**Background**

Tree nurseries trim young conifers into columns and cones by hand, plant by plant. We build machines to order for nurseries. We need a tracked high pruning machine that straddles one row, stops above a plant and trims it all round, with one operator walking behind.

**Goals**

- Plants up to 2.0 m tall.
- At least 1.5 m of side trimmed in one pass round the plant, in no more than 4 s.
- Columns up to 550 mm across. Pointed cones with sides leaning up to 12 degrees.
- Shoots up to 10 mm thick. Growth leaning on the cutter weighs up to 10 kg.
- The cut can be centred over a plant while the machine stands still: 150 mm each way across the row, and 150 mm in all along it.
- Travel at 1.4 km/h or more between plants.
- Seven hours' work on one fuel fill.

**Constraints**

- Ten machines a year. Parts and labour should stay under 30,000 euros each.
- The nurseries' wheel paths lie 1,300 mm apart between centres and are 300 mm wide. The soil is soft.
- Slopes reach 10 per cent in any direction. The trimmed side must still stand upright, and the machine must hold with its engine off.
- It travels on a trailer bed 2.4 m wide and 3.0 m long, and weighs at most 1,000 kg.
- Fuel reaches the field in steel 20 litre cans, 345 x 165 x 470 mm. There must be no pouring among the plants.
- Electrics are 12 V. The battery is the nurseries' stock size L4, 315 x 175 x 190 mm.
- The cutter may run only while both the operator's hands are on controls, to ISO 13851. An emergency stop must be in reach.
- Outdoor work in rain and dust, up to 35 °C.
- A nursery workshop must be able to change blades and wearing parts.

## Design

## What the brief asks of the machine

I size the running gear for the full 1,000 kg. A 10 per cent slope then pulls with 981 N, and soft soil may add 1,500 N. The hardest case for the head is a knife whose foot catches on a trunk while it swings.

## Getting over the row and round the plant

1. **A four-post portal, not a side boom.** The moving head weighs about 120 kg and hangs 650 mm from a wheel path. A carrier 230 mm wide on one path would need 120 x 535 / 115 = 560 kg of ballast just to balance it. A portal stands on both paths.

2. **One long knife, swung once.** A 500 mm cutter needs three turns or more for 1.5 m. At 3.2 s a turn that breaks the 4 s limit. The long knife has 58 teeth at 30 mm pitch on each edge, so it cuts 1,740 mm. The gap at the tooth root is 14 mm and takes a 10 mm shoot.

3. **Tracks in front, castors behind.** Each belt lies on 648 x 150 mm. Even the machine's full weight on both belts gives only 9,810 / 194,400 = 0.05 MPa. Four driven tyres would press harder, and four tracks would scrub in turns. Two castors follow freely; with half the weight on them they carry 250 kg each on the level, under their 350 kg rating; a slope's share has to be added.

4. **A lift on each side.** Sleeves of 60 mm tube slide on 50 mm posts, on acetal pads set by shims to 0.1 mm play. A 10 per cent cross slope needs 130 mm of difference over the 1,300 mm gauge, and the travel is 350 mm. Posts pinned by hand would cost a stop at every change of slope.

5. **Rails cranked 110 mm outward.** Engine and tank sit over them. The silencer's inner face is 635 mm from the middle, and the head reaches about 600 mm. On straight rails the silencer would stand in the head's path.

## Driving the axes

6. **Hydraulics from one diesel.** The knife takes 12 N m at 1,020 rpm, which is 1.3 kW, or 107 A at 12 V. The engine charges 15 A. A 6.8 kW diesel therefore drives a tandem pump of 4.5 and 2.5 cm3 at 140 bar.

| Axis | Needed | Available |
|---|---|---|
| Tracks | 2,480 N | 2 x 330 N m / 0.1146 m = 5,760 N, if the belts grip: under half the weight they need 2,480 / 4,905 = 0.51, to be tested |
| Lift, each | 9.8 kN, even with the whole machine on one side | 1,257 mm2 x 14 MPa = 17.6 kN |
| Shifts | under 300 N for 120 kg on the slope, with growth | 2,900 N pulling, 4,900 N pushing |
| Orbit | 98 N x 0.31 m = 30 N m | 150 N m, 200 at stall |
| Knife | to be tested | 12 N m / 9 mm = 1,330 N, shared by two blades |

At full stretch, 925 mm between pins, the 25 mm lift rod buckles at about 46 kN.

7. **A solid rotor shaft in two flange bearings.** A stalled orbit puts 200 / 0.31 = 645 N on the knife's foot, 2.1 m below the lower bearing. With the bearings 98 mm apart, the upper one takes about 14 kN. Four pillars inside a welded box of 6 mm walls carry that. The 50 mm shaft, less its three oil passages, sees 1,355 N m / 10,470 mm3 = 129 MPa. At 110 mm radius it would see 365 MPa and yield, so the orbit's relief must be set lower for narrow columns; how low has to be worked out. A slewing ring would also do, but stock bearings serve the price.

8. **Oil through the shaft.** Feed, return and drain pass a rotary union, so no hose winds up if the operator swings past one turn. Below the shaft each hose starts on a swivel, because winding the radius turns its loop over.

## Setting columns and cones

9. **Radius and slope by hand.** They change per batch, not per plant. Powering them would need more passages in the shaft, and the price rules that out. An M16 screw moves the head 2 mm a turn; four screws clamp it.

10. **The slope clamp is also the breakaway.** Four nested disc springs press with 11.7 kN at 85 mm radius. On two faces, with friction of 0.15 to 0.3, it slips at 300 to 600 N m. The 50 x 30 x 3 spine then stays under 200 MPa. Across the arm, the orbit's relief valve, once reset for small radii, gives way instead.

11. **Pins limit the side shift.** A cone's foot sweeps wider than its top. Two detent pins stop the carrier at 200, 150, 100 or 15 mm from the middle, and drilled dots show which holes suit the setting. The holes at 150 mm are for cones of up to 12 degrees with the head fully in. They have six dots, more than any setting counts to.

## Keeping hands and hoses out of the knife

12. **Two-hand control.** The knife runs only with one hand on the start button and the other on the orbit lever. The emergency stop cuts the fuel and dumps the oil.

13. **Hoses hang outboard.** Bundles loop between console and portal to give the lift its slack. They are tied to sleeves, rails and cross tubes, so slack cannot sag into the orbit.

## Making ten a year

- **Frame, S355:** sawn tube in a few sections, with laser-cut lugs. Side frames and cross tubes are bolted together by clamp plates.
- **Guards, tank, boxes and hood:** laser-cut and folded sheet, with no press tools.
- **Shafts, wheels and axles:** turned. The orbit gears are hobbed and hardened.
- **Blades:** laser-cut from hardened spring steel strip, teeth ground on both flanks.
- **Cutter case and lid:** milled aluminium; a casting pattern would not pay.
- **Pads and yoke rollers:** turned acetal.
- **Bought:** engine, pump, motors (the tracks' with brakes), cylinders, valve bank, union, belts, castor wheels, bearings, cooler and safety relay.

## Assembly and service

1. Weld and coat the frames. Fit the console to the near legs and the battery to the far ones, then build each track unit between its side plates.
2. Fit struts, guards and castors.
3. Lower the side frames over the posts, pin the lifts, and clamp in the cross tubes.
4. Plug and pressure-test the bare rotor shaft, then weld on plate and arm. Build the carriage into the carrier and set it on the upper tubes.
5. Assemble the knife and hang it on its pivot screw.
6. Mount engine, pump, fuel can, tank and control box.
7. Lay and tie hoses and cables, fill, bleed, and fit the hood.

For a blade change the lid, cover strip and inner pin come off; crank and bearings stay in the case. Two thrust screws tension each belt.

## Check against the brief

- **2.0 m plants:** met with the lift up. The cutter case then turns at 2,228 mm and the cross tubes' hoses hang at 2,290 mm; fully down, they are at 1,878 and 1,940 mm.
- **1.5 m in 4 s:** met, 1,740 mm in 3.2 s.
- **Columns and cones:** met, 620 mm across; 12 degrees to a point, and 15 at most.
- **10 mm shoots:** they fit the teeth; cutting force to be tested.
- **10 kg of growth:** met, 30 N m of 150.
- **Centring along the row:** met, 220 mm.
- **Centring across:** met for columns, 200 mm each way, and for a pointed cone of 12 degrees, 150 mm. At the last radius mark that cone has only 100 mm. With the head fully in, 60 mm past the mark, it has 100 + 60 = 160 mm, so the front upper tube has pin holes at 150 mm too. Missed for wider cones: 100 mm, and 15 mm for the widest. This stays open: if the buyer grows them, the track guards must make room.
- **Speed:** met, 37.5 rpm x 0.72 m = 1.6 km/h against 1.4.
- **Seven hours:** met by calculation. 6.8 kW at 280 g/kWh burns 2.3 l/h, so a can lasts 8.8 h.
- **Fuel cans:** met, the engine draws straight from the can.
- **Wheel paths:** met at the ground, 229 mm over the track guards' bolts. Higher up, the track motors reach 246 mm outward from the path's middle, the battery tray 315 mm and the oil cooler 365 mm. The buyer must say whether the next rows leave that room.
- **Slopes:** holding is met by calculation; each brake holds 400 / 0.1146 = 3,490 N. An upright cut is met across the row but missed along it: nothing levels the machine lengthwise, so the cut leans by up to 5.7 degrees. The carrier must tilt by as much, on a cylinder of its own; the knife's foot then moves 2,100 x 0.1 = 210 mm along the row, and its room has to be worked out.
- **Trailer:** met, 2.51 m long, and 2.20 m wide with both castors swung out.
- **Mass:** estimated at 775 kg; to be weighed.
- **12 V and battery:** met. Fan, valve coils, relay and lamps draw 109 W, or 9 A of the 15, and the tray fits an L4.
- **35 °C:** 2 kW of loss over 60 W/K leaves the oil near 68 °C; to be tested.
- **Rain and dust:** not shown. Hood, lip seals and a gasketed box are drawn; a spray test must prove them.
- **Two hands:** met in spacing. The knife's stopping time, which sets its distance from the hands, has to be measured. Button and lever are 736 mm apart at the lowest console height and 598 mm at the highest. Below 550 mm the hand and elbow of one arm can work both. So the start button sits above the emergency stop, at the top of a raised station: 150 mm lower, it would be 466 mm from the lever at the highest setting.
- **Emergency stop in reach:** met, it sits on the collar that holds the console arm, 64 mm from the start button.
- **Workshop service:** met for blades, pads and belts. Pressed-in bearings are open until we know if the nurseries have a press.
- **Price:** not costed; quotes must settle it before release. Sawn tube, folded sheet, stock bearings and hand settings serve it.

Weak spots, all open until release:

- The knife passes a rear track guard by an estimated 12 mm, and by 7 mm on the outer radius stop. Its sway has to be measured; the outer pin holes can move in from 200 towards 150 mm.
- The cone pins are set by hand and nothing senses them; they need a switch. If the running knife strikes a guard with its teeth, one can fly off. So its foot carries a blunt shoe of 3 mm wear steel that touches first, 15 mm wider than the blades on each side and 7 mm further out. On a plumb knife the shoe reaches 325 mm from the axis and the spine 348 mm, so it takes nothing from those 7 mm. How shoe and guard stand the blow is to be tested.
- The pump asks 17.7 N m of the engine's 18. Its pressure must come down from 140 bar, or the engine grow.
- The castors press harder on the soil than the belts. If they sink in trials, they need wider tyres.
- At the lowest console height the start button is a long reach from the lever; to be tried with short operators.
- Two-hand control protects only the operator, so others must keep away. Mesh panels on the leg frames must close both flanks. How they clear hoses and lift cylinders, and how the gap is closed when the portal rises 350 mm, has to be worked out; so has a screen for front and rear with plants in the row.

To the buyer: the model that follows still lacks the tilting carrier, the screens and the cone pins' switch. All three must be built and tried before we release the machine.

design.py (build123d, millimetres) builds the pieces and their assembly, and ends with product, the parts list, where each made piece names the folder of its shop programs. Part 1 of 6:

FILE: design.py
"""Tracked high pruning machine: a four-post portal on two tracks and two castors that swings a hedge knife round a tree.

X runs from the tracks to the castors, Y from the engine side to the tank side, Z up from the floor.
"""
import math
from collections import defaultdict, namedtuple
from contextlib import contextmanager

from build123d import *


Tube = namedtuple("Tube", "w h wall")  # cold-formed section, corner radius two walls
Bore = namedtuple("Bore", "at along d depth pitch blind reamed", defaults=(0, False, False))  # a drilled hole; one with a pitch is tapped
Ram = namedtuple("Ram", "bore rod closed tube pin eye eye_w neck base piston gland ports")
Bearing = namedtuple("Bearing", "bore outside width ring")
Key = namedtuple("Key", "w h length in_shaft in_hub")  # parallel key, DIN 6885
BOTH = (-1, 1)
X, Y, Z = Vector(1, 0, 0), Vector(0, 1, 0), Vector(0, 0, 1)
STANDING = (Align.CENTER, Align.CENTER, Align.MIN)
LEAD_IN = 0.5
# Edge break: blanks too large to tumble are brushed on both faces before folding and welding
# Sawn ends get the same break with a file, inside and out, and are drawn square
EDGE_BREAK = 0.3
SLIP, SEAT_GRIP = 0.03, 0.02  # off a shaft that slides in, and off the seat of a bearing's outer ring

# Metric fasteners, grade 8.8. Each has a lock nut or a jam nut, or is set in its tapped hole with thread locker
PITCH = {3: 0.5, 4: 0.7, 5: 0.8, 6: 1, 8: 1.25, 10: 1.5, 12: 1.75, 14: 2, 16: 2, 20: 2.5}
CLEAR = {3: 3.2, 4: 4.5, 5: 5.5, 6: 6.6, 8: 9, 10: 11, 12: 13, 14: 15, 16: 16.3, 20: 20.3}
FLATS = {6: 10, 8: 13, 10: 16, 12: 18, 14: 21, 16: 24, 20: 30}
HEX_HEAD = {6: 4, 8: 5.3, 10: 6.4, 12: 7.5, 14: 8.8, 16: 10, 20: 12.5}
LOCK_NUT = {6: (5.2, 7), 8: (6.8, 9.2), 10: (8.4, 11.4), 12: (10.8, 14.4), 14: (12.8, 17), 16: (14.8, 19.6), 20: (18, 24)}
CAP_HEAD = {3: (5.5, 2.5), 4: (7, 3), 6: (10, 5), 8: (13, 6), 10: (16, 8), 12: (18, 10)}
CRUSH_SLEEVE = {6: 10, 8: 14}
BUTTON_HEAD = {4: (7.6, 2.2, 2.5), 5: (9.5, 2.75, 3), 6: (10.5, 3.3, 4)}
CLAMP_SCREW_L, SEATED = 35, 0.9  # clamp screws press a tube so far off the middle of its sleeve, against the far wall

# Portal
POST_X, SIDE_Y, CRANK = 665, 650, 110
RAIL_Y = SIDE_Y + CRANK
LOW_Z, MID_Z, CROSS_Z, TOP_Z = 780, 1525, 2065, 2270
POST, SLEEVE, CROSS = Tube(50, 50, 4), Tube(60, 60, 3), Tube(60, 60, 3)
RAIL, TOP_RAIL = Tube(40, 60, 4), Tube(40, 50, 3)
POST_FOOT, POST_TOP = 705, 2650
SLEEVE_FOOT, SLEEVE_TOP = 1345, 2330
LOW_ANGLE, HIGH_ANGLE = 25, 45  # of the rails' cranked ends
FACE_X = POST_X - SLEEVE.w / 2
END_T, BACK_T, CLAMP_W, CLAMP_PITCH = 12, 15, 104, 74  # the clamps' bolts are tightened to 35 N m
RAIL_CLAMP_H, RAIL_CLAMP_PITCH, CROSS_CLAMP_H, CROSS_CLAMP_PITCH = 80, 52, 114, 84
CROSS_L = 2 * (SIDE_Y - SLEEVE.w / 2 - END_T)
PAD_Z, PAD_D, PAD_PLAY = (1390, 1915), 20, 0.1  # wear pads in all four faces keep a sleeve off its post
SHIM_T = 3  # under each pad's cover; another gauge takes up the tubes' tolerance, the posts' spacing and the pad's wear
PAD_T = (SLEEVE.w - POST.w) / 2 + SHIM_T - PAD_PLAY
PAD_COVER, PAD_COVER_T, PAD_SCREWS = (44, 54), 6, (28, 36)

# Leg frames
SOCKET_TOP, COLLAR_W, COLLAR_T = 815, 96, 8
BRIDGE_W, BRIDGE_T, BRIDGE_PITCH = 140, 20, 84
BRACE, BRACE_ANGLE, BRACE_X = Tube(30, 30, 3), 40, 555
LEG = Tube(60, 60, 4)
LEG_FOOT, LEG_TOP, LEG_CAP_T = 530, LOW_Z + LEG.h / 2, 3
WEB_L = 130
LUG_T = 6
LIFT_LOW_Z, LIFT_HIGH_Z = 860, 1465
LIFT_RAM = Ram(40, 25, 575, 50, 20, 40, RAIL.w - 1, 38, 30, 40, 67, Z)
LIFT_RANGE = (-30, 320)
STRUT_TOP, STRUT_FOOT = (-50, 700), (102, 408)  # from the rail's middle; from the front post
STRUT_SLEEVE_D, STRUT_SLEEVE_L, STRUT_THREAD = 25, 230, 50
EYE_BOLT_L, EYE_BOLT_W = 220, 17
LOW_LUG = [(-72, 815), (-72, 690), (-50, 672), (20, 712), (72, 755), (72, 815), (0, 900)]
HIGH_LUG = [(-72, 1548), (-72, 1500), (0, 1425), (72, 1500), (72, 1548)]

# Track units; x is measured from the front post
TRACK_GAP, TRACK_T = 168, 6
TRACK_Y = TRACK_GAP / 2 + TRACK_T
BELT_W, BELT_PITCH, BELT_LINKS, BELT_T, TREAD_H, HORN_H = 150, 72, 33, 28, 18, 34
HORN_Y, HORN_W, PATH_Y, PATH_H = 24, 18, (35, 61), 14  # guide horns stand in pairs on the cross bars, between two raised roller paths
IDLER_X, IDLER_R, IDLER_RIM, IDLER_HUB, IDLER_W = (-245, 403), 98, 26, 70, 56
IDLER_Z = IDLER_R + BELT_T + TREAD_H
ROLLER_X, ROLLER_R = (-45, 45, 135, 225), 43
ROLLER_W, ROLLER_WAIST = 140, 38  # a roller is a spool that straddles the horns
ROLLER_Z = ROLLER_R + PATH_H + BELT_T + TREAD_H
SPROCKET_Z, SPROCKET_TEETH, SPROCKET_T, SPROCKET_TIP = 526, 10, 12, 120
HUB_D, HUB_FLANGE, HUB_FLANGE_T, HUB_FROM, HUB_TO, HUB_PCD = 55, 108, 14, -12, 40, 88
AXLE_D, IDLER_AXLE_D, SPACER_D, SPACER_WALL, END_FLOAT = 20, 25, 25, 2, 0.4
B6204, B6205 = Bearing(20, 47, 14, 28.6), Bearing(25, 52, 15, 33.6)
SEAL_W, SEAL_ROOM, SPACER_PLAY = 7, 8, 0.05  # a lip seal lies outside each bearing and runs on its spacer
IDLER_SPACER_D, AXLE_NIP = 30, 0.5  # a roller's axle is so much short, so that its bolts, at 60 N m, clamp the inner rings
SEAT_SLACK = 0.5  # one bearing is pressed to its shoulder; the other, by both rings, up to the sleeve, so far short of its own
TRACK_SHAFT, TRACK_PILOT, TRACK_BOLTS, TRACK_FLANGE_T = 32, 108, 104.4, 14  # wheel flange, four holes on a 147.6 circle
TRACK_KEY = Key(10, 8, 45, 5, 3.3)
TRACK_PORT_X, TRACK_PORT_Y, TRACK_PORT_Z, PORT_G12, HOSE_END_L, TRACK_MOTOR_L = 18, 58, 79, 20.96, 110, 151  # ports G1/2, ISO 228
TRACK_OUTLINE = [(-295, 95), (-120, 95), (-95, 84), (260, 84), (285, 95), (455, 95), (455, 195), (290, 270), (125, 432), (98, 440), (98, 710),
                 (-98, 710), (-98, 330), (-130, 285), (-295, 195)]
TRACK_WINDOWS = [[(-42, 300), (52, 300), (52, 362), (-42, 362)], [(95, 300), (205, 300), (142, 362), (95, 362)]]
MUD_SLOTS, MUD_SLOT = [(0, 178), (180, 178)], (90, 30)
UPRIGHT, UPRIGHT_X, UPRIGHT_Z = Tube(30, 50, 3), 83, (440, 705)
RIB_X, RIB_W, RIB_T, RIB_Z = (-112, 270), 15, 8, 218
GUARD_PAD, GUARD_PAD_T, GUARD_BOLTS = 92, 15, 62
AXLE_SLOT_W, IDLER_TRAVEL = IDLER_AXLE_D + 0.4, (-50, 12)  # fully in, the rear idler frees 85 mm of belt
GUARD_Y = TRACK_Y + GUARD_PAD_T
GUARD_T, GUARD_FOOT, GUARD_LAP, RIVET_BACK = 3, 90, 36, 22
TRACK_GUARD_H, TRACK_GUARD_TAIL, TRACK_GUARD_NOSE = 230, 120, 135
# The tension screws lie outside the guard and have no heads; a key turns them from the end, and the jam nuts stay in the spanner windows
TENSION_LUG, TENSION_Y, TENSION_L, SPANNER_WINDOW = (20, 20, 40), 9.5, 150, (32, 34)
THRUST_POINT = (8, 7.5)  # DIN 6332
TENSION_X = IDLER_X[1] - TRACK_GUARD_TAIL - TENSION_LUG[0] - 1

# Castors; x is measured from the stem
CASTOR_X, TRAIL = 910, 155
WHEEL_D, WHEEL_W, WHEEL_RIM, WHEEL_HUB = 470, 105, 254, 90
FORK_GAP, FORK_T, FORK_Z, FORK_TOP_T = 148, 8, 485, 12
FORK_OUTLINE = [(0, FORK_Z), (0, 370), (125, 200), (195, 200), (195, FORK_Z)]
FORK_WINDOW = [(52, 350), (142, 350), (142, 445), (52, 445)]
CASTOR_GUARD_H, CASTOR_GUARD_NOSE, HOOK_HOLE = 275, 210, 10
HOUSING_D, HOUSING_BORE, HOUSING_Z, HOUSING_L, HOUSING_SEAT = 65, 45, 512, 210, 25
B32006 = Bearing(30, 55, 17, 0)
STEM_COLLAR, STEM_TOP = 40, 756
LOW_CONE_Z, HIGH_CONE_Z = HOUSING_Z + HOUSING_SEAT - B32006.width, HOUSING_Z + HOUSING_L - HOUSING_SEAT + B32006.width
DUST_CAP_H = 12
LEG_X = CASTOR_X - HOUSING_D / 2 - BRACE.w - LEG.w / 2

# Carrier; y is measured from its middle
CARRIER_Y, CARRIER_W = -190, 350
SHIFT_RANGE, REACH_RANGE = (-10, 390), (-205, 15)
YOKE_T, YOKE_GAP, YOKE_AXLE_D, YOKE_ROLLER_Y = 6, 74, 16, 195
YOKE_ROLLER_R, YOKE_FLANGE_R, YOKE_ROLLER_W, YOKE_PLAY = 20, 27, 73, 1
YOKE_SLOT, SET_PLAY = 4, 0.1  # the lower rollers' bolts stand in slots, and are set up to the tube
YOKE_ROLLER_Z = (TOP_Z + CROSS.h / 2 + YOKE_ROLLER_R, TOP_Z - CROSS.h / 2 - YOKE_ROLLER_R - SET_PLAY)
YOKE_END = 232
YOKE_HALF = [(125, 2305), (170, 2195), (220, 2195), (YOKE_END, 2250), (YOKE_END, 2320), (185, 2360)]
# Two pins in the front upper cross tube stop the yoke so far off centre, which keeps a cone's foot off the track guards. They go in the holes with
# as many dots as there are slope marks set, less the radius marks wound in; a plumb knife has the outer ones
# With the head fully in, up to four slope marks may have the holes with six dots, which is more than any setting counts to
SHIFT_STOPS, STOP_DOTS, DOT_PITCH = (200, 100, 15, 150), (0, 1, 2, 6), 8
STOP_PIN_D, STOP_HOLE, STOP_PIN_TIP, STOP_EYE_Z, STOP_RING_D, STOP_RING_WIRE = 16, 16.2, 15, 12.65, 40, 2.6
STOP_Y = [YOKE_END + shift + STOP_PIN_D / 2 for shift in SHIFT_STOPS]
YOKE_BOLT_Y = (-140, 140)
BEAM_L, BEAM_H, BEAM_W, BEAM_T, BEAM_Z = 2 * (POST_X - YOKE_GAP / 2 - YOKE_T), 50, 25, 4, 2262
TIE_H, TIE_T = 30, 15
TIE_Z = BEAM_Z + BEAM_H + TIE_H / 2
REAR_TIE_H, TIE_ROOM = 40, 3
HOOD_T, HOOD_BEND, HOOD_TOP, HOOD_RIDGE, HOOD_EAVE = 1.5, 2, 2510, 470, 2362
HOOD_SCREW_X = (-570, -330, 400, 570)
HOOD_PORT, HOOD_NOTCH, HOSE_GUIDE = (100, 56), 95, (140, 80, 3)  # the hoses pass a guide on the yoke, and the notched hood lifts off them
HOSE_GUIDE_X, HOSE_GUIDE_Z = BEAM_L / 2 + YOKE_T - HOSE_GUIDE[2] / 2, YOKE_HALF[-1][1] + HOSE_GUIDE[1] / 2
# The shifts' drives are rated pushing: at their relief of 100 bar these cylinders push 4900 N, and pull 2900 N
SHIFT_RAM = Ram(25, 16, 530, 35, 16, 32, 34, 20, 11, 20, 47, -Y)
REACH_RAM = SHIFT_RAM._replace(closed=380, eye_w=20, neck=30, gland=57, ports=Z)
SHIFT_Z, SHIFT_BASE_Y = 2145, -555
SHIFT_PIN_Y = SHIFT_BASE_Y + SHIFT_RAM.closed - SHIFT_RANGE[0]
SMALL_LUG_T, SMALL_LUG_W = 8, 44
SHIFT_FORK, SHIFT_ROD_EYE_W, YOKE_EAR = SHIFT_RAM.eye_w + 1, YOKE_GAP - 4, 24  # both eyes lie in forks, on plain pins
CLEVIS_HOLE, CLEVIS_END, CROSS_PIN_L = 4, 6, 24  # ISO 2341 B
PIN_COLLAR_L = 14  # a spring pin through this welded collar keeps a clevis pin in, and from turning in its lugs

# Carriage and orbit drive; x and y are measured from the rotor's axis
ROTOR_X = 187
CARRIAGE_X, CARRIAGE_W, CARRIAGE_T, CARRIAGE_Z, CARRIAGE_TOP, CARRIAGE_BEND = (-185, 155), 293, 6, 2230, 2310, 8
FOLLOWER_X, FOLLOWER_D = (-150, 120), 40
FOLLOWER_Z = BEAM_Z + BEAM_T + FOLLOWER_D / 2
FOLLOWER_STUD_L, FOLLOWER_THREAD, FOLLOWER_SPACER_L = 36.5, 19, 14  # KR40; the spacer covers the stud's plain shank
COUNTER_D, COUNTER_COLLAR, COUNTER_STUD_L, COUNTER_THREAD, COUNTER_SPACER_L = 22, 13, 23, 12, 7  # KRE22, turned up against the beam's flange
COUNTER_Z = BEAM_Z - COUNTER_D / 2 - SET_PLAY
SIDE_PAD_X, SIDE_PAD_D, SIDE_PAD_PEG = (-115, 70), 25, 12
SIDE_PAD_L = (CARRIER_W - CARRIAGE_W) / 2 - BEAM_T - 0.2
UCF_SIDE, UCF_BOLTS, UCF_FLANGE, UCF_INSET, UCF_H = 143, 111, 18, 3, 54.6  # UCF210
GRUB_Z, GRUB_WAYS = 47, (X, Y)
UCF_PIN_X, UCF_PIN_D, UCF_PIN_L = 64, 6, 24  # spring pins locate the housings, and the pillars' spigots the deck
PILLAR_D, PILLAR_L, PILLAR_PITCH, SPIGOT_D, SPIGOT_L = 30, 90, (150, 190), 18, 5
WALL_T, WALL_H, WALL_NOTCH, WALL_HOLE = 6, CARRIAGE_TOP - CARRIAGE_Z, (96, 44), 44
STAY_D, STAY_SPIGOT_D = 20, 14
THICK_WASHER = {8: (8.4, 23, 4), 12: (13, 35, 5)}  # DIN 6340
DECK_T = 8
DECK_Z = CARRIAGE_Z + PILLAR_L + DECK_T
MODULE, WHEEL_TEETH, PINION_TEETH, GEAR_W, PINION_W, BACKLASH = 3, 64, 20, 20, 32, 0.2
MOTOR_X = -MODULE * (WHEEL_TEETH + PINION_TEETH) / 2
ORBIT_PILOT, ORBIT_BOLTS, ORBIT_SHAFT, ORBIT_SHAFT_L, ORBIT_FLANGE_T = 82.55, 106.4, 25, 50, 14  # SAE A two-bolt flange
ORBIT_KEY, ROTOR_KEY = Key(8, 7, 25, 4, 3.3), Key(14, 9, 40, 5.5, 3.8)
SHAFT_D, SHAFT_COLLAR_D, SHAFT_Z, SHAFT_L = 50, 58, 2158, 234
FOOT_D, FOOT_FLATS, FOOT_H = 70, 64, 32
PASSAGE_D, PASSAGE_R, PASSAGE_WAYS = 12.5, 13, (Y, -Y, -X)  # feed, return and drain are drilled through the shaft
# A steel plug is sunk in each passage's lower mouth and welded over, without sealant. The bare shaft is then tested at 280 bar, before plate and arm
# are welded on
PLUG_SEAT_D, PLUG_SEAT_L, PLUG_L, PLUG_PLAY = 14, 9, 5, 0.1
OIL_THREAD, OIL_PITCH, OIL_PORT_L, BANJO_W, FITTING_L = 14, 1.5, 13, 16, 45  # ports M14 x 1.5, DIN 3852
# The knife's three hoses swing over as the radius is wound, so each starts on an in-line swivel and isn't twisted. They are compact hose,
# SAE 100R17, which bends to a radius of 55
SWIVEL_FLATS, SWIVEL_BODY_L, SWIVEL_L, SWIVEL_STUD_L, SWIVEL_SPINDLE, SWIVEL_BORE = 19, 35, 60, 10, (12, 25), 6
GEAR_Z, GEAR_HUB_D, GEAR_HUB_L, GEAR_SHIM_T = CARRIAGE_Z + UCF_H, 80, 42, 2
ROTOR_KEY_Z = GEAR_Z + GEAR_HUB_L / 2
SHAFT_TOP = SHAFT_Z + SHAFT_L
UNION_H, UNION_SKIRT, UNION_STAY_X, UNION_PORT_Y, UNION_PORTS = 88, 4, 88, 55, (24, 46, 68)
UNION_SCREW_R, UNION_SCREW_AT, UNION_SEAL = 18, (0, 135, 225), (13, 1.5)
REACH_PIN = (-185, 95)
REACH_BASE_X = ROTOR_X + REACH_PIN[0] - REACH_RAM.closed + REACH_RANGE[0]
SENSOR_X, SENSOR_GAP, SENSOR_L = 132, 2, 50

# Radius arm; r is measured outward along it, and at every radius and shift the plumb knife orbits clear of frame and hoses
ROTOR_Z, ROTOR_PLATE_T, ROTOR_PLATE_W, ROTOR_PLATE_R = SHAFT_Z + FOOT_H, 15, 210, (-215, 70)
SENSOR_Z = ROTOR_Z + ROTOR_PLATE_T + HEX_HEAD[8] + SENSOR_GAP
ARM_Z, ARM_SLEEVE, ARM = 2125, Tube(50, 60, 4), Tube(40, 50, 4)
ARM_SLEEVE_R, RADIUS_RANGE = (240, 390), (-360, 5)  # fully in, the knife's head lies past the axis, for a pointed cone
HANGER_T, HANGER_SPAN, HANGER_FOOT = 6, 80, 2065
HANGER_R = [ARM_SLEEVE_R[0] + RADIUS_RANGE[0] - HANGER_T / 2 - back for back in (HANGER_SPAN, 0)]
ARM_R = (HANGER_R[0] - 10, ARM_SLEEVE_R[1] + RADIUS_RANGE[1])
ARM_END_T, ARM_END_SCREWS, ARM_STOP = 12, 16, (140, 40, 6)
CHEEK_T, CHEEK_LEG, CHEEK_SCREWS = 10, 18, (90, 24)  # the cheeks are welded on with an offcut of the sleeve's tube between their legs
CHEEK_WEB, WEB_NOTCH = 20, (14, 20, 20)  # a web in the slope cheek's knee carries its leg past the slot, and dips into a notch of the case
RADIUS_NUT, RADIUS_NUT_R, LEAD_D, LEAD_L = (35, 35, 30), 340, 16, 650  # the lead screw is turned by the jammed nuts at its tail
LEAD_X = -(ARM_SLEEVE.w + RADIUS_NUT[0]) / 2 - CHEEK_T
SCREW_TURN = 360 / PITCH[LEAD_D]  # degrees for each millimetre
PIVOT_Z, SLOPE_R, SLOPE_RANGE, SLOPE_HOLE = 1990, 85, (-10, 15), 12.3  # the slope short of plumb is only for giving way
# The knife hangs on a shoulder screw, ISO 7379, in holes that are reamed in line after welding
PIVOT_D, PIVOT_L, PIVOT_NECK, PIVOT_THREAD_L, PIVOT_WASHER = 16, ARM_SLEEVE.w + 2 * CHEEK_T, (9.6, 4), 18, (13, 24, 2.5)
FORK_PLAY, FORK_LEAD_IN, HANGER_FLAT_L = 1, 2, 130  # the hanger's head is milled so much narrower than the fork
# Nested disc springs, drawn up a quarter turn from first touch, press hanger and slope cheek together with 11.7 kN. The clamp slips at 300 to
# 600 N m, so a knife that a shift pushes against a trunk swings away before its spine bends
DISC_D, DISC_T, DISC_FREE, DISC_TRAVEL, DISC_COUNT = (12.2, 25), 1.5, 2.05, 0.41, 4
DISC_STACK = DISC_FREE - DISC_TRAVEL + (DISC_COUNT - 1) * DISC_T
# The widest cone passes the track guards: 6 degrees at the outer radius mark, and one slope mark more for each radius mark inward
RADIUS_MARK, SLOPE_MARK, SLOPE_MARK_R, MARK_D = 100, 3, 107, 3

# Knife; w is measured outward from the plane between the blades
KNIFE_R, CRANK_Z, THROW, ROD_L = 310, 2002, 9, 58
BLADE_T, BLADE_BACK, BLADE_W, BLADE_PLAY = 2.5, 36, 90, 0.05
TOOTH_PITCH, TOOTH_COUNT, TOOTH_FIRST, TOOTH_ROOT, TOOTH_TIP, TOOTH_BEVEL, BEVEL_FROM = 30, 58, 63, 16, 8, 45, 2
GUIDE_D, GUIDE_BORE, GUIDE_L = 9, 6.2, 5.3
GUIDE_Z = [1800 - 160 * k for k in range(11)]
STRIP_W, STRIP_T, STRIP_Z, TIP_BOLT_Z = 22, 4, (85, 1904), 118
SHOE_W, SHOE_T, SHOE_Z = 120, 3, (130, 212)  # tops of its foot, which the blades stay above, and of its neck
SPINE, SPINE_FOOT = Tube(50, 30, 3), 300
SPINE_IN = GUIDE_L / 2 + STRIP_T
SPINE_OUT = SPINE_IN + SPINE.h
STEM_BAR, STEM_BAR_Z = (ARM_SLEEVE.w, 40), (1830, 2090)
PIVOT_R = KNIFE_R + SPINE_OUT + STEM_BAR[1] / 2
B61808 = Bearing(40, 52, 7, 44)  # each rod runs on one; both rings are pressed, so its clearance is C3
CAM_D, CAM_FLANGE_T, CAM_W, CAM_SHOULDER, CAM_SEAT = B61808.bore + 0.01, 4, 9.6, 43, 2.65
CAM_ROOT, CAM_STOCK = 0.3, 0.3  # the radius at a cam's foot, and what is ground off its diameter
ROD_T, ROD_EYE, ROD_END = 6, 62, 28
PIN_NOSE, PIN_NOSE_L, PIN_PLAY = 18, 3, 0.04  # the pin's hard nose runs through the blade's whole thickness
# Each pin is screwed through its rod to 50 N m. With lid, cover strip and inner pin off, both blades come out and every bearing stays
PIN_THREAD, PIN_PITCH, PIN_RELIEF, PIN_FLANGE, PIN_FLANGE_T, PIN_KEY = 20, 1, (18.5, 1.5), 25, 2, 8
SOCKET_PLAY, SOCKET_ROOT = 0.1, 0.5
B6002 = Bearing(15, 32, 9, 20.4)
CASE_W, CASE_UP, CASE_DOWN, CASE_CORNER, LID_H, GASKET_T = 150, 48, 94, 10, 32, 0.5
CASE_ROOM, CASE_ROOM_R, CASE_ROOM_DOWN, CASE_SEAT, CASE_EXIT, PIN_ROOM = 10.5, 42, 82, 11, 6.5, 12
WAVE_D, WAVE_T, WAVE_H = (26.4, 31.6), 0.4, 1.6  # the lid's bearing slides in its seat against a wave washer, 3 high when free
CASE_BORE, LID_BORE = (B6002.outside - SEAT_GRIP, CASE_SEAT + B6002.width), (B6002.outside + SLIP, CASE_SEAT + B6002.width + WAVE_H)
DOWELS, DOWEL_D, DOWEL_L = [(-62, 6), (62, 6)], 6, 20  # pressed into the case; the lid slides on them
FELT_T, GREASE_Y = 5, -55  # the felts are squeezed by a fifth
CASE_SCREWS = [(x, y) for x in (-62, 62) for y in (-80, -23, 35)]
# The case is bored right through behind its bearing, so that an anvil 20 across backs the inner ring while the crank is pressed in. The knife's
# hanger then shuts this bore, bedded on neutral silicone flange sealant
CASE_BOLT_Y = (32, -60)
KNIFE_PILOT, KNIFE_BOLTS, KNIFE_FLANGE_T = 25.4, (71.9, 52.4), 14  # gear motor, European group 1 flange
KNIFE_SHAFT_IN = 26.2  # from the nearer pair of bolts, as the shaft is that of one gear
KNIFE_OFFSET = KNIFE_BOLTS[0] / 2 - KNIFE_SHAFT_IN
KNIFE_PORTS = [Vector(KNIFE_OFFSET + x, y, 104) for x, y in ((0, -16), (0, 16), (22, 0))]  # feed, return and drain
KNIFE_ELBOW_L = 28
JOURNAL_D, JOURNAL_END = B6002.bore + 0.01, 27
# The motor's tang is two flats on its round shaft, and lies in a slot right across the journal
TANG_D, TANG_W, TANG_DEEP, TANG_PLAY, TANG_ROOT = 12, 5, 10, 0.1, 0.5

# Engine and pump; x is measured from the engine's drive face
ENGINE_X, ENGINE_Y, SHAFT_H = -357, -800, 140
SHELF_T, SHELF_L, SHELF_Y, SHELF_SKIRT, SHELF_BEND = 5, 260, (-935, -665), 75, 6
ENGINE_FEET = [(x, y) for x in (20, 130) for y in (-105, 105)]
SHELF_X = ENGINE_X + 75
SHELF_SLOT, SHELF_SLOT_X = (44, 9), (-325, -293, -205, -173)
MID_TOP = MID_Z + RAIL.h / 2
MOUNT_D, MOUNT_H, ENGINE_FOOT_T = 40, 30, 13
ENGINE_Z = MID_TOP + SHELF_T + MOUNT_H
COUPLING_D, COUPLING_HUB, COUPLING_GAP, SPIDER_T, SPIDER_BORE, JAW_ROOT, JAWS = 55, 30, 18, 14, 27, 34, 4  # jaw coupling size 24, 78 long
CRANK_D, CRANK_L, CRANK_KEY = 25, 42, Key(8, 7, 20, 4, 3.3)
PUMP_D, PUMP_SHAFT_L, PUMP_KEY = 17, 40, Key(5, 5, 16, 3, 2.3)
BELL_L, BELL_FLANGE, BELL_FLANGE_T, BELL_KEY_HOLE = CRANK_L + COUPLING_GAP + PUMP_SHAFT_L, 140, 10, 12
BELL_PCD, BELL_BORE = 165.1, 66  # bolt circle of SAE J609, whose screws a driver reaches beside the pump; the bore sits on a pilot
CRANK_KEY_Z, PUMP_KEY_Z = CRANK_L - COUPLING_HUB / 2, CRANK_L + COUPLING_GAP + COUPLING_HUB / 2
PUMP_PILOT, PUMP_BOLTS, PUMP_FLANGE_T, PUMP_L = 36.5, (71.4, 96.2), 14, 135  # European group 2 flange
PUMP_SHAFT_IN = 32.5  # from the lower pair of bolts, as the shaft is that of one gear
PUMP_OFFSET = PUMP_BOLTS[1] / 2 - PUMP_SHAFT_IN
PUMP_PORTS = (42, 104)  # travel section, knife section
PUMP_PORT_Z = ENGINE_Z + SHAFT_H + PUMP_OFFSET
CAN, CAN_X, CAN_Y, CAN_Z = (345, 165, 470), -245, -765, 968
CRADLE_T, CRADLE_W, CRADLE_LIP, KEEPER_T = 5, 180, 28, 3
SHELF_BOLT_X = [CAN_X + 65 * k for k in (-1, 0, 1)]
CAN_POST, CAN_POST_D, CAN_STRAP_W = Vector(-66, 45, 419), 20, 16  # a strap ties the inner handle to the cradle
FEED_FUSE = Vector(-175, -700, MID_TOP + SHELF_T)
FUEL_FILTER, FUEL_FILTER_L = Vector(-535, -800, 1425), 80

# Oil tank, battery and control box
TANK_X, TANK_W, TANK_Z, TANK_T = (-620, -140), 230, (1640, 1940), 3
TANK_MID = sum(TANK_X) / 2
PEDESTAL_X, TANK_BASE, TANK_BASE_X, TANK_BASE_T = -450, (330, 210), -430, 8
BREATHER_X, FILTER_X, SUCTION_Z = -202, -390, 1690
DRAIN_X, LEAK_X, SIGHT_Z, TANK_HOLE = -200, -570, 1890, 30
BAFFLE_X, BAFFLE_H = -460, 200  # between return and suction
PORT_G34, PORT_G34_PITCH, TANK_BOSS_D, TANK_BOSS_H = 26.44, 1.814, 45, 18  # G3/4, ISO 228
PORT_SEAL = (27.05, 34.9, 2.5)  # bonded seal for G3/4
PORT_H = TANK_BOSS_H + PORT_SEAL[2]
PORT_G112, PORT_G112_PITCH, SUCTION_BOSS_D, SUCTION_HOLE = 47.8, 2.309, 65, 52  # G1 1/2, ISO 228
SUCTION_SEAL, SUCTION_TAIL = (48.44, 58.6, 3.2), 45  # bonded seal for G1 1/2
COOLER, COOLER_BOLTS, COOLER_EAR_T, COOLER_POST_L, COOLER_PORT_L = (250, 200, 45), (280, 160), 3, 40, 22  # behind the tank
BATTERY, BATTERY_X, POLE_D = (315, 175, 190), 285, 18  # EN 50342 size L4
TRAY_T, TRAY_L, TRAY_LIP = 4, BATTERY[0] + 2, (150, 35)  # a lip at each end keeps the battery in
BOX_X, BOX_H, BOX_D, BOX_T = (251, 496), 228, 120, 2
BOX_WINDOW, BOX_GASKET_T = (205, 168), 1.5
RIVET_NUT_D, RIVET_NUT_HEAD = 7, (10, 1)  # the cover stops on these heads, with the foam squeezed by a third
COVER_Y = -BOX_D / 2 - RIVET_NUT_HEAD[1] - BOX_T
BOX_MID = sum(BOX_X) / 2
BOX_BOLT_X = (300, 450)
DOOR_SCREWS = (205, 196)
LAMP_AT = [(-88, 70), (-48, 70)]
GLAND_AT = [(-34, -75), (0, -75), (34, -75), (0, -35), (34, -35)]
KEY_AT = (0, 50)
BOARD, BOARD_T, STANDOFF_L = (130, 80), 1.6, 12
BOARD_HOLES = [(-60, -35), (19, -35), (60, -35), (-60, 35), (0, 35), (60, 35)]
TERMINALS = {"console": (-35, -33), "park switch": (3, -33), "engine": (35, -33), "lamps": (-38, 33), "supply": (27.5, 33)}
# The two-hand relay clips on a top-hat rail 35 x 7.5, EN 60715, beside the board
RELAY, RELAY_X, HAT_RAIL, HAT_BACK, HAT_T, HAT_SCREWS = (22.5, 80, 99), -87, (38, 35, 7.5), 27, 1, 20
HAT_HOLES = [(RELAY_X + k * HAT_SCREWS / 2, 0) for k in BOTH]

# Console
CONSOLE_Y, CONSOLE_LEAN, CONSOLE_TUBE = -735, 16, Tube(40, 40, 3)  # the arm stands outboard of all that the lift carries past it
ELBOW_X, ELBOW_Z, CONSOLE_ARM_L, CONSOLE_FOOT_L = 984, 728, 915, 235
BRACKET_Z, BRACKET_L = 1262, 150
GUSSET, GUSSET_T = (30, 75), 6  # along the beam, and up the arm
CONSOLE_COLLAR, CONSOLE_COLLAR_L, CONSOLE_COLLAR_AT = Tube(50, 50, 4), 120, 575
BOSS_L, BOSS_W, BOSS_T, BOSS_PITCH = 112, 28, 15, 88
CONSOLE_RISE, INDEX_STEP = 150, 50  # an index plunger holds the arm while its screws are slack, and a screw's head ends each way
PLUNGER_D, PLUNGER_PITCH, PLUNGER_L, PLUNGER_PIN = 12, 1.5, 20, 6
SWITCH_BOX, SWITCH_PLATE_T, SWITCH_SCREWS = (130, 85, 62), 4, [(-48, -28), (48, -28)]
SWITCH_RISE = 86  # up from the collar's middle, which keeps the start button 598 from the orbit lever with the console fully up
CAGE_W, CAGE_T, CAGE_X = 400, 5, (1090, 1215)
CAGE_Z = ELBOW_Z + CONSOLE_TUBE.h / 2
HOOP_D, HOOP_WALL, HOOP_BEND, HOOP_Z, HOOP_X = 20, 2, 40, 920, (1195, 1325)
CAGE_SIDE = [(1130, CAGE_Z), (1215, CAGE_Z), (1285, 880), (1285, HOOP_Z - HOOP_D / 2), (1203, HOOP_Z - HOOP_D / 2)]
CAGE_WINDOWS = [[(1160, 768), (1202, 768), (1228, 818), (1183, 818)], [(1215, 862), (1256, 862), (1270, 894), (1229, 894)]]
VALVE_X, VALVE_COUNT, VALVE_PITCH, VALVE_BOLTS = 1135, 8, 40, (50, 345)


def tan(angle):
    return math.tan(math.radians(angle))


def sin(angle):
    return math.sin(math.radians(angle))


def cos(angle):
    return math.cos(math.radians(angle))


def grid(across, up):
    """The four corners of a centred bolt pattern."""
    return [(i * across / 2, j * up / 2) for i in BOTH for j in BOTH]


def outline(points, radius=0):
    """A flat outline, its corners rounded."""
    with BuildSketch() as flat:
        with BuildLine():
            Polyline(*points, close=True)
        make_face()
        if radius:
            fillet(flat.vertices(), radius)
    return flat.sketch


def holes(points, d):
    """Cuts round holes in the open sketch."""
    with Locations(*points):
        Circle(d / 2, mode=Mode.SUBTRACT)


def rod(start, way, d, length, mode=Mode.ADD):
    """Adds a cylinder to the open part, or cuts one from it."""
    with Locations(Plane(Vector(start), z_dir=way).location):
        Cylinder(d / 2, length, align=STANDING, mode=mode)


def block(x, y, z, radius=0, mode=Mode.ADD):
    """Adds a box between the given limits to the open part, its edges rounded."""
    solid = Solid.make_box(x[1] - x[0], y[1] - y[0], z[1] - z[0], Plane((x[0], y[0], z[0])))
    add(solid.fillet(radius, solid.edges()) if radius else solid, mode=mode)


def drill(bores):
    """Drills the open part; a blind thread has three pitches of core hole and the drill's point under it."""
    for bore in bores:
        at, along = Vector(bore.at), Vector(bore.along)
        rod(at, along, bore.d, bore.depth, Mode.SUBTRACT)
        if bore.blind:
            core, deep = round(bore.d - bore.pitch, 1), bore.depth + 3 * bore.pitch
            rod(at, along, core, deep, Mode.SUBTRACT)
            with Locations(Plane(at + along * deep, z_dir=along).location):
                Cone(core / 2, 0, core / 2 * tan(31), align=STANDING, mode=Mode.SUBTRACT)


def tapped(points, along, d, depth, blind=False, pitch=None):
    return [Bore(tuple(at), tuple(along), d, depth, pitch or PITCH[d], blind) for at in points]


def drilled(points, along, d, depth, blind=False, reamed=False):
    return [Bore(tuple(at), tuple(along), d, depth, blind=blind, reamed=reamed) for at in points]


def tapped_ends(length, d, depth):
    return [bore for end in BOTH for bore in tapped([(0, 0, end * length / 2)], -end * Z, d, depth, blind=True)]


def sleeved(tube, places, d):
    """Holes for bolts through a tube; a crush sleeve goes in from +Z and bears on the other wall."""
    return [*drilled([(x, 0, tube.h / 2) for x in places], -Z, CRUSH_SLEEVE[d] + 0.5, tube.wall),
            *drilled([(x, 0, -tube.h / 2) for x in places], Z, CLEAR[d], tube.wall)]


def sawn_tube(tube, length, start=0, end=0, bores=()):
    """A tube along X about its middle, w along Y; its ends are mitred about Z."""
    with BuildPart() as piece:
        with BuildSketch(Plane.YZ):
            RectangleRounded(tube.w, tube.h, 2 * tube.wall)
            RectangleRounded(tube.w - 2 * tube.wall, tube.h - 2 * tube.wall, tube.wall, mode=Mode.SUBTRACT)
        extrude(amount=length / 2 + tube.w, both=True)
        split(bisect_by=Plane((-length / 2, 0, 0), z_dir=(1, -tan(start), 0)), keep=Keep.TOP)
        split(bisect_by=Plane((length / 2, 0, 0), z_dir=(1, -tan(end), 0)), keep=Keep.BOTTOM)
        drill(bores)
    return piece.part


def sawn_round(d, length, wall=0, bores=()):
    """Round bar or tube along Z about its middle."""
    with BuildPart() as piece:
        Cylinder(d / 2, length)
        if wall:
            Hole(d / 2 - wall)
        drill(bores)
    return piece.part


def turned_pin(d, length, bores=()):
    """A pin along Z about its middle, faced and chamfered."""
    with BuildPart() as pin:
        Cylinder(d / 2, length)
        chamfer(pin.edges().filter_by(GeomType.CIRCLE), LEAD_IN)
        drill(bores)
    return pin.part


def folded_section(line, t, radius):
    """The section in XZ of a folded sheet, from the corners of its middle line."""
    points = [Vector(p) for p in line]
    normals = [Z.cross(b - a).normalized() for a, b in zip(points, points[1:])]
    mitres = [(m + n) * (t / 2 / (1 + m.dot(n))) for m, n in zip(normals[:1] + normals, normals + normals[-1:])]
    with BuildSketch() as flat:
        with BuildLine():
            Polyline(*[p + m for p, m in zip(points, mitres)], *[p - m for p, m in zip(points, mitres)][::-1], close=True)
        make_face()
        for p, m, before, after in zip(points[1:], mitres[1:], normals, normals[1:]):
            inward = m * math.copysign(1, before.cross(after).Z)
            fillet(flat.vertices().sort_by_distance(p + inward)[0], radius)
            fillet(flat.vertices().sort_by_distance(p - inward)[0], radius + t)
    return Plane.XZ * flat.sketch


def break_edges(sheet, t):
    """Breaks the cut edges of the open part, a sheet so thick, on both faces."""
    across = sheet.edges().filter_by(lambda edge: math.isclose(edge.length, t, abs_tol=0.001))
    cut = sheet.faces().filter_by(lambda face: any(edge in across for edge in face.edges()))
    chamfer([edge for edge in cut.edges() if edge not in across], EDGE_BREAK)


def turned_section(corners):
    """The half section in XZ of a turned piece; a corner is (diameter, z), or (diameter, z, chamfer)."""
    points, line = [Vector(c[0] / 2, c[1]) for c in corners], []
    for k, (corner, p) in enumerate(zip(corners, points)):
        neighbours = points[k - 1], points[(k + 1) % len(points)]
        line += [p + (q - p).normalized() * corner[2] for q in neighbours] if len(corner) > 2 else [p]
    return Plane.XZ * outline(line)


def both_ends(half):
    """The corners of a turned section that is the same on each side of z = 0."""
    return [*half, *[(d, -z, *chamfer) for d, z, *chamfer in half[::-1]]]


def gear_outline(teeth):
    """A 20 degree involute spur gear with a tooth on +X."""
    pitch_r = MODULE * teeth / 2
    base_r, tip_r, root_r = pitch_r * cos(20), pitch_r + MODULE, pitch_r - 1.25 * MODULE
    low_r = max(base_r, root_r)

    def flank(r, side, tooth):
        roll = math.acos(base_r / max(r, base_r))
        half = (math.pi * MODULE / 2 - BACKLASH) / (2 * pitch_r) + tan(20) - math.radians(20) - math.tan(roll) + roll
        angle = 2 * math.pi * tooth / teeth + side * half
        return r * math.cos(angle), r * math.sin(angle)

    with BuildSketch() as flat:
        with BuildLine():
            for k in range(teeth):
                for side in BOTH:
                    Spline(*[flank(low_r + (tip_r - low_r) * (i / 5) ** 1.5, side, k) for i in range(6)])
                    if low_r > root_r:
                        Line(flank(root_r, side, k), flank(low_r, side, k))
                RadiusArc(flank(tip_r, -1, k), flank(tip_r, 1, k), -tip_r)
                RadiusArc(flank(root_r, 1, k), flank(root_r, -1, k + 1), -root_r)
        make_face()
    return flat.sketch


def keyed_bore(d, key):
    """Draws a bore with its keyway on +X in the open sketch."""
    Circle(d / 2)
    Rectangle(d / 2 + key.in_hub, key.w, align=(Align.MIN, Align.CENTER))


def lead_ins(d, length):
    """Chamfers both mouths of a bore along Z in the open part."""
    with Locations(Location(), Pos(0, 0, length) * Rot(180, 0, 0)):
        Cone(d / 2 + LEAD_IN, d / 2 - LEAD_IN, 2 * LEAD_IN, align=STANDING, mode=Mode.SUBTRACT)


def key_seat(d, key, z):
    """Cuts the seat of a parallel key on +X in the open part, a shaft along Z."""
    with BuildSketch(Plane((d / 2 - key.in_shaft, 0, z), x_dir=Z, z_dir=X)) as seat:
        SlotOverall(key.length, key.w)
    extrude(seat.sketch, amount=key.h, mode=Mode.SUBTRACT)


# ---------------------------------------------------------------- Frame tubes: section, length, mitres, holes
def rail_cut(tube, angle, face_x):
    return tube, 2 * (face_x - CRANK / tan(angle)), -angle / 2, angle / 2


def crank_cut(tube, angle):
    return tube, CRANK / sin(angle), -angle / 2, -angle


SLEEVE_MID = (SLEEVE_FOOT + SLEEVE_TOP) / 2
SLEEVE_BORES = [bore for way in (-Y, Y, -Z, Z) for z in PAD_Z for bore in (
    *drilled([X * (z - SLEEVE_MID) + way * SLEEVE.w / 2], -way, PAD_D + 0.5, SLEEVE.wall),
    *tapped([X * (z - SLEEVE_MID + up) + way.cross(X) * across + way * SLEEVE.w / 2 for across, up in grid(*PAD_SCREWS)], -way, 4, SLEEVE.wall))]
SPINE_MID = (SPINE_FOOT + STRIP_Z[1]) / 2
BRACE_RUN = LEG_X - LEG.w / 2 - BRACE_X
ELBOW_MITRE = (90 - CONSOLE_LEAN) / 2
CONSOLE_STOPS = [k * (CONSOLE_COLLAR_L / 2 + CAP_HEAD[6][0] / 2 + 1) + rise for k, rise in zip(BOTH, (0, CONSOLE_RISE))]
UNDER_PLUNGER = Vector(CONSOLE_ARM_L / 2 - CONSOLE_COLLAR_AT, 0, CONSOLE_TUBE.h / 2)
CONSOLE_ARM_BORES = [*drilled([UNDER_PLUNGER + X * x for x in range(0, CONSOLE_RISE + 1, INDEX_STEP)], -Z, PLUNGER_PIN + 0.5, CONSOLE_TUBE.wall),
                     *tapped([UNDER_PLUNGER + X * x for x in CONSOLE_STOPS], -Z, 6, CONSOLE_TUBE.wall)]
STOP_BORES = [*drilled([(k * y, CROSS.w / 2, 0) for k in BOTH for y in STOP_Y], -Y, STOP_HOLE, CROSS.w, reamed=True),
              *drilled([(k * y + (dot - (dots - 1) / 2) * DOT_PITCH, 0, -CROSS.h / 2)  # the dots are read from below, and drain the tube
                        for k in BOTH for dots, y in zip(STOP_DOTS, STOP_Y) for dot in range(dots)], Z, MARK_D, CROSS.wall)]
CUTS = {
    "post": (POST, POST_TOP - POST_FOOT),
    "post_socket": (LEG, SOCKET_TOP - POST_FOOT),
    "sleeve": (SLEEVE, SLEEVE_TOP - SLEEVE_FOOT, 0, 0, SLEEVE_BORES),
    "lower_rail": rail_cut(RAIL, LOW_ANGLE, FACE_X),
    "lower_rail_end": crank_cut(RAIL, LOW_ANGLE),
    "middle_rail": rail_cut(RAIL, HIGH_ANGLE, FACE_X - END_T),
    "engine_rail": (*rail_cut(RAIL, HIGH_ANGLE, FACE_X - END_T), sleeved(RAIL, [*SHELF_BOLT_X, *BOX_BOLT_X], 8)),
    "middle_rail_end": crank_cut(RAIL, HIGH_ANGLE),
    "top_rail": rail_cut(TOP_RAIL, HIGH_ANGLE, FACE_X),
    "top_rail_end": crank_cut(TOP_RAIL, HIGH_ANGLE),
    "cross_tube": (CROSS, CROSS_L),
    "stop_cross_tube": (CROSS, CROSS_L, 0, 0, STOP_BORES),
    "tail_tube": (LEG, LEG_X - POST_X - LEG.w),
    "castor_leg": (LEG, LEG_TOP - LEG_FOOT),
    "castor_web": (BRACE, WEB_L),
    "leg_brace": (BRACE, BRACE_RUN / cos(BRACE_ANGLE), 90 - BRACE_ANGLE, -BRACE_ANGLE),
    "track_upright": (UPRIGHT, UPRIGHT_Z[1] - UPRIGHT_Z[0]),
    "tank_pedestal": (TOP_RAIL, TANK_Z[0] - TANK_BASE_T - MID_TOP - END_T),
    "arm_sleeve": (ARM_SLEEVE, ARM_SLEEVE_R[1] - ARM_SLEEVE_R[0], 0, 0,
                   drilled([(r, ARM_SLEEVE.w / 2, z) for r, z in grid(*CHEEK_SCREWS)], -Y, CLEAR[12], ARM_SLEEVE.wall)),
    "radius_arm": (ARM, ARM_R[1] - ARM_R[0], 0, 0,
                   drilled([(ARM_SLEEVE_R[0] + r - sum(ARM_R) / 2, 0, -ARM.h / 2) for r in range(0, RADIUS_RANGE[0], -RADIUS_MARK)], Z, MARK_D, ARM.wall)),
    "knife_spine": (SPINE, STRIP_Z[1] - SPINE_FOOT, 0, 0, sleeved(SPINE, [z - SPINE_MID for z in GUIDE_Z if z > SPINE_FOOT], 6)),
    "console_bracket": (TOP_RAIL, BRACKET_L),
    "console_spacer": (CONSOLE_TUBE, SEATED - CONSOLE_Y - SIDE_Y - (TOP_RAIL.w + CONSOLE_COLLAR.h) / 2),
    "console_collar": (CONSOLE_COLLAR, CONSOLE_COLLAR_L, 0, 0,
                       drilled([(k * BOSS_PITCH / 2, 0, CONSOLE_COLLAR.h / 2) for k in (-1, 0, 1)], -Z, CLEAR[12], CONSOLE_COLLAR.wall)),
    "console_arm": (CONSOLE_TUBE, CONSOLE_ARM_L, 0, -ELBOW_MITRE, CONSOLE_ARM_BORES),
    "console_beam": (CONSOLE_TUBE, CONSOLE_FOOT_L, ELBOW_MITRE, 0),
}


def make_post():
    return sawn_tube(*CUTS["post"])


def make_post_socket():
    return sawn_tube(*CUTS["post_socket"])


def make_sleeve():
    return sawn_tube(*CUTS["sleeve"])


def make_lower_rail():
    return sawn_tube(*CUTS["lower_rail"])


def make_lower_rail_end():
    return sawn_tube(*CUTS["lower_rail_end"])


def make_middle_rail():
    return sawn_tube(*CUTS["middle_rail"])


def make_engine_rail():
    return sawn_tube(*CUTS["engine_rail"])


def make_middle_rail_end():
    return sawn_tube(*CUTS["middle_rail_end"])


def make_top_rail():
    return sawn_tube(*CUTS["top_rail"])


def make_top_rail_end():
    return sawn_tube(*CUTS["top_rail_end"])


def make_cross_tube():
    return sawn_tube(*CUTS["cross_tube"])


def make_stop_cross_tube():
    return sawn_tube(*CUTS["stop_cross_tube"])


def make_tail_tube():
    return sawn_tube(*CUTS["tail_tube"])


def make_castor_leg():
    return sawn_tube(*CUTS["castor_leg"])


def make_castor_web():
    return sawn_tube(*CUTS["castor_web"])


def make_leg_brace():
    return sawn_tube(*CUTS["leg_brace"])


def make_track_upright():
    return sawn_tube(*CUTS["track_upright"])


def make_tank_pedestal():
    return sawn_tube(*CUTS["tank_pedestal"])


def make_arm_sleeve():
    return sawn_tube(*CUTS["arm_sleeve"])


def make_radius_arm():
    return sawn_tube(*CUTS["radius_arm"])


def make_knife_spine():
    return sawn_tube(*CUTS["knife_spine"])


def make_console_bracket():
    return sawn_tube(*CUTS["console_bracket"])


def make_console_spacer():
    return sawn_tube(*CUTS["console_spacer"])


def make_console_collar():
    return sawn_tube(*CUTS["console_collar"])


def make_console_arm():
    return sawn_tube(*CUTS["console_arm"])


def make_console_beam():
    return sawn_tube(*CUTS["console_beam"])


# ---------------------------------------------------------------- Frame plates
BRIDGE_BORES = [bore for side in BOTH for bore in tapped([(k * BRIDGE_PITCH / 2, 0, side * TRACK_GAP / 2) for k in BOTH], -side * Z, 10, 23, blind=True)]
RAIL_FLANGE_BORES = tapped([(*p, END_T / 2) for p in grid(CLAMP_PITCH, RAIL_CLAMP_PITCH)], -Z, 10, END_T)
CROSS_FLANGE_BORES = tapped([(*p, END_T / 2) for p in grid(CLAMP_PITCH, CROSS_CLAMP_PITCH)], -Z, 10, END_T)
RAIL_CLAMP_BORES = drilled([(*p, BACK_T / 2) for p in grid(CLAMP_PITCH, RAIL_CLAMP_PITCH)], -Z, CLEAR[10], BACK_T)

CROSS_CLAMP_BORES = drilled([(*p, BACK_T / 2) for p in grid(CLAMP_PITCH, CROSS_CLAMP_PITCH)], -Z, CLEAR[10], BACK_T)
BOSS_BORES = [*tapped([(k * BOSS_PITCH / 2, 0, BOSS_T / 2) for k in BOTH], -Z, 10, BOSS_T),
              *tapped([(0, 0, BOSS_T / 2)], -Z, PLUNGER_D, BOSS_T, pitch=PLUNGER_PITCH)]


def make_track_bridge():
    with BuildPart() as bridge:
        Box(BRIDGE_W, BRIDGE_T, TRACK_GAP)
        drill(BRIDGE_BORES)
    return bridge.part


def make_post_collar():
    with BuildPart() as collar:
        with BuildSketch():
            RectangleRounded(COLLAR_W, COLLAR_W, 10)
            RectangleRounded(POST.w + 0.3, POST.h + 0.3, 2 * POST.wall, mode=Mode.SUBTRACT)
        extrude(amount=COLLAR_T / 2, both=True)
    return collar.part


def make_leg_cap():
    with BuildPart() as cap:
        with BuildSketch():
            RectangleRounded(LEG.w - LEG.wall, LEG.h - LEG.wall, 6)
        extrude(amount=LEG_CAP_T / 2, both=True)
    return cap.part


def make_lower_lift_lug():
    with BuildPart() as lug:
        with BuildSketch():
            add(outline(LOW_LUG, 18))
            holes([(0, LIFT_LOW_Z)], CLEAR[20])
            holes([STRUT_TOP], CLEAR[16])
        extrude(amount=LUG_T / 2, both=True)
    return lug.part


def make_upper_lift_lug():
    with BuildPart() as lug:
        with BuildSketch():
            add(outline(HIGH_LUG, 18))
            holes([(0, LIFT_HIGH_Z)], CLEAR[20])
        extrude(amount=LUG_T / 2, both=True)
    return lug.part


def make_rail_flange():
    with BuildPart() as flange:
        with BuildSketch():
            RectangleRounded(CLAMP_W, RAIL_CLAMP_H, 8)
        extrude(amount=END_T / 2, both=True)
        drill(RAIL_FLANGE_BORES)
    return flange.part


def make_rail_clamp():
    with BuildPart() as clamp:
        with BuildSketch():
            RectangleRounded(CLAMP_W, RAIL_CLAMP_H, 8)
        extrude(amount=BACK_T / 2, both=True)
        drill(RAIL_CLAMP_BORES)
    return clamp.part


def make_cross_flange():
    with BuildPart() as flange:
        with BuildSketch():
            RectangleRounded(CLAMP_W, CROSS_CLAMP_H, 8)
        extrude(amount=END_T / 2, both=True)
        drill(CROSS_FLANGE_BORES)
    return flange.part


def make_cross_clamp():
    with BuildPart() as clamp:
        with BuildSketch() as flat:
            Rectangle(CLAMP_W, CROSS_CLAMP_H)
            with GridLocations(CLAMP_W, 1, 2, 1):  # the waist clears the top rail
                Rectangle(CLAMP_W - SLEEVE.w + 8, TOP_RAIL.h + 8, mode=Mode.SUBTRACT)
            fillet(flat.vertices(), 5)
        extrude(amount=BACK_T / 2, both=True)
        drill(CROSS_CLAMP_BORES)
    return clamp.part


def make_wear_pad():
    with BuildPart() as pad:
        Cylinder(PAD_D / 2, PAD_T)
    return pad.part


def pad_plate(t, opening):
    with BuildPart() as plate:
        with BuildSketch():
            RectangleRounded(*PAD_COVER, 6)
            holes(grid(*PAD_SCREWS), CLEAR[4])
            if opening:
                holes([(0, 0)], PAD_D + 0.5)
        extrude(amount=t / 2, both=True)
    return plate.part


def make_pad_cover():
    return pad_plate(PAD_COVER_T, opening=False)


def make_pad_shim():
    return pad_plate(SHIM_T, opening=True)


def make_clamp_boss():
    with BuildPart() as boss:
        with BuildSketch():
            RectangleRounded(BOSS_L, BOSS_W, 5)
        extrude(amount=BOSS_T / 2, both=True)
        drill(BOSS_BORES)
    return boss.part


# ---------------------------------------------------------------- Axles and ties: diameter, length, holes
PINS = {
    "roller_axle": (AXLE_D - SLIP, TRACK_GAP - AXLE_NIP, tapped_ends(TRACK_GAP - AXLE_NIP, 12, 23)),
    "idler_axle": (IDLER_AXLE_D - SLIP, 2 * GUARD_Y - 1),
    "wheel_axle": (AXLE_D - SLIP, FORK_GAP, tapped_ends(FORK_GAP, 12, 23)),
    "yoke_axle": (YOKE_AXLE_D, YOKE_GAP, tapped_ends(YOKE_GAP, 8, 17)),
    "track_tie": (30, TRACK_GAP, tapped_ends(TRACK_GAP, 16, 32)),
}


def make_roller_axle():
    return turned_pin(*PINS["roller_axle"])


def make_idler_axle():
    return turned_pin(*PINS["idler_axle"])


def make_wheel_axle():
    return turned_pin(*PINS["wheel_axle"])


def make_yoke_axle():
    return turned_pin(*PINS["yoke_axle"])


def make_track_tie():
    return turned_pin(*PINS["track_tie"])


# ---------------------------------------------------------------- Spacers and sleeves: diameter, length, wall, holes
ROUNDS = {
    "wheel_spacer": (SPACER_D, (FORK_GAP - WHEEL_HUB) / 2 - END_FLOAT, SPACER_WALL),
    "strut_sleeve": (STRUT_SLEEVE_D, STRUT_SLEEVE_L, 0, tapped_ends(STRUT_SLEEVE_L, 16, STRUT_THREAD)),
    "strut_spacer": (SPACER_D, RAIL.w - EYE_BOLT_W - END_FLOAT, 4),
    "rail_sleeve": (CRUSH_SLEEVE[8], RAIL.h - RAIL.wall, 2.5),
    "spine_sleeve": (CRUSH_SLEEVE[6], SPINE.h - SPINE.wall + 1, 1.5),
    "follower_spacer": (28, FOLLOWER_SPACER_L, 4.5),
    "counter_spacer": (18, COUNTER_SPACER_L, 2.3),
    "pin_collar": (SPACER_D, PIN_COLLAR_L, 4, drilled([(0, SPACER_D / 2, PIN_COLLAR_L / 2 - CLEVIS_END)], -Y, CLEVIS_HOLE, SPACER_D)),
    "cooler_post": (AXLE_D, COOLER_POST_L, 0, tapped([(0, 0, COOLER_POST_L / 2)], -Z, 8, 20, blind=True)),
}


def make_wheel_spacer():
    return sawn_round(*ROUNDS["wheel_spacer"])


def make_strut_sleeve():
    return sawn_round(*ROUNDS["strut_sleeve"])


def make_strut_spacer():
    return sawn_round(*ROUNDS["strut_spacer"])


def make_rail_sleeve():
    return sawn_round(*ROUNDS["rail_sleeve"])


def make_spine_sleeve():
    return sawn_round(*ROUNDS["spine_sleeve"])


def make_follower_spacer():
    return sawn_round(*ROUNDS["follower_spacer"])


def make_counter_spacer():
    return sawn_round(*ROUNDS["counter_spacer"])


def make_pin_collar():
    return sawn_round(*ROUNDS["pin_collar"])


def make_cooler_post():
    return sawn_round(*ROUNDS["cooler_post"])


# ---------------------------------------------------------------- Track unit
GUARD_PAD_BORES = tapped([(*p, GUARD_PAD_T / 2) for p in grid(GUARD_BOLTS, GUARD_BOLTS)], -Z, 10, GUARD_PAD_T)
TENSION_BORES = tapped([(-TENSION_LUG[0] / 2, TENSION_Y - TENSION_LUG[1] / 2, 0)], X, 10, TENSION_LUG[0])
# Outside, bore and length of the spacers that the seals run on; an idler's are set on its axle in retaining compound, against the inner rings
ROLLER_SPACER = (SPACER_D, AXLE_D + SPACER_PLAY, (TRACK_GAP - ROLLER_W) / 2 + SEAL_ROOM)
IDLER_SPACER = (IDLER_SPACER_D, IDLER_AXLE_D + SPACER_PLAY, (TRACK_GAP - IDLER_W) / 2 + SEAL_ROOM - END_FLOAT)
# Outside, bore and length of the sleeves between the inner rings, which are faced to length within 0.03
ROLLER_SLEEVE = (28, AXLE_D + 1, ROLLER_W - 2 * (SEAL_ROOM + B6204.width))
IDLER_SLEEVE = (IDLER_SPACER_D, IDLER_AXLE_D + 1, IDLER_W - 2 * (SEAL_ROOM + B6205.width))
HUB_BOLTS = grid(HUB_PCD * sin(45), HUB_PCD * sin(45))
HUB_BORES = tapped([(*p, SPROCKET_T / 2) for p in HUB_BOLTS], Z, 10, HUB_FLANGE_T)


def make_track_plate(brushed=True):
    with BuildPart() as plate:
        with BuildSketch():
            add(outline(TRACK_OUTLINE, 8))
            for window in TRACK_WINDOWS:
                add(outline(window, 12), mode=Mode.SUBTRACT)
            with Locations(*MUD_SLOTS):
                SlotOverall(*MUD_SLOT, mode=Mode.SUBTRACT)
            with Locations((IDLER_X[1] + sum(IDLER_TRAVEL) / 2, IDLER_Z)):  # the rear idler slides to tension the belt
                SlotCenterToCenter(IDLER_TRAVEL[1] - IDLER_TRAVEL[0], AXLE_SLOT_W, mode=Mode.SUBTRACT)
            with Locations((TENSION_X, IDLER_Z)):
                RectangleRounded(*SPANNER_WINDOW, 6, align=(Align.MAX, Align.CENTER), mode=Mode.SUBTRACT)
            holes([(IDLER_X[0], IDLER_Z)], AXLE_SLOT_W)
            holes([(x, ROLLER_Z) for x in ROLLER_X], CLEAR[12])
            holes([(0, SPROCKET_Z)], TRACK_PILOT + 0.3)
            holes([(x, SPROCKET_Z + z) for x, z in grid(TRACK_BOLTS, TRACK_BOLTS)], CLEAR[12])
            holes([(k * BRIDGE_PITCH / 2, POST_FOOT - BRIDGE_T / 2) for k in BOTH], CLEAR[10])
            holes([STRUT_FOOT], CLEAR[16])
        extrude(amount=TRACK_T / 2, both=True)
        if brushed:
            break_edges(plate, TRACK_T)
    return plate.part
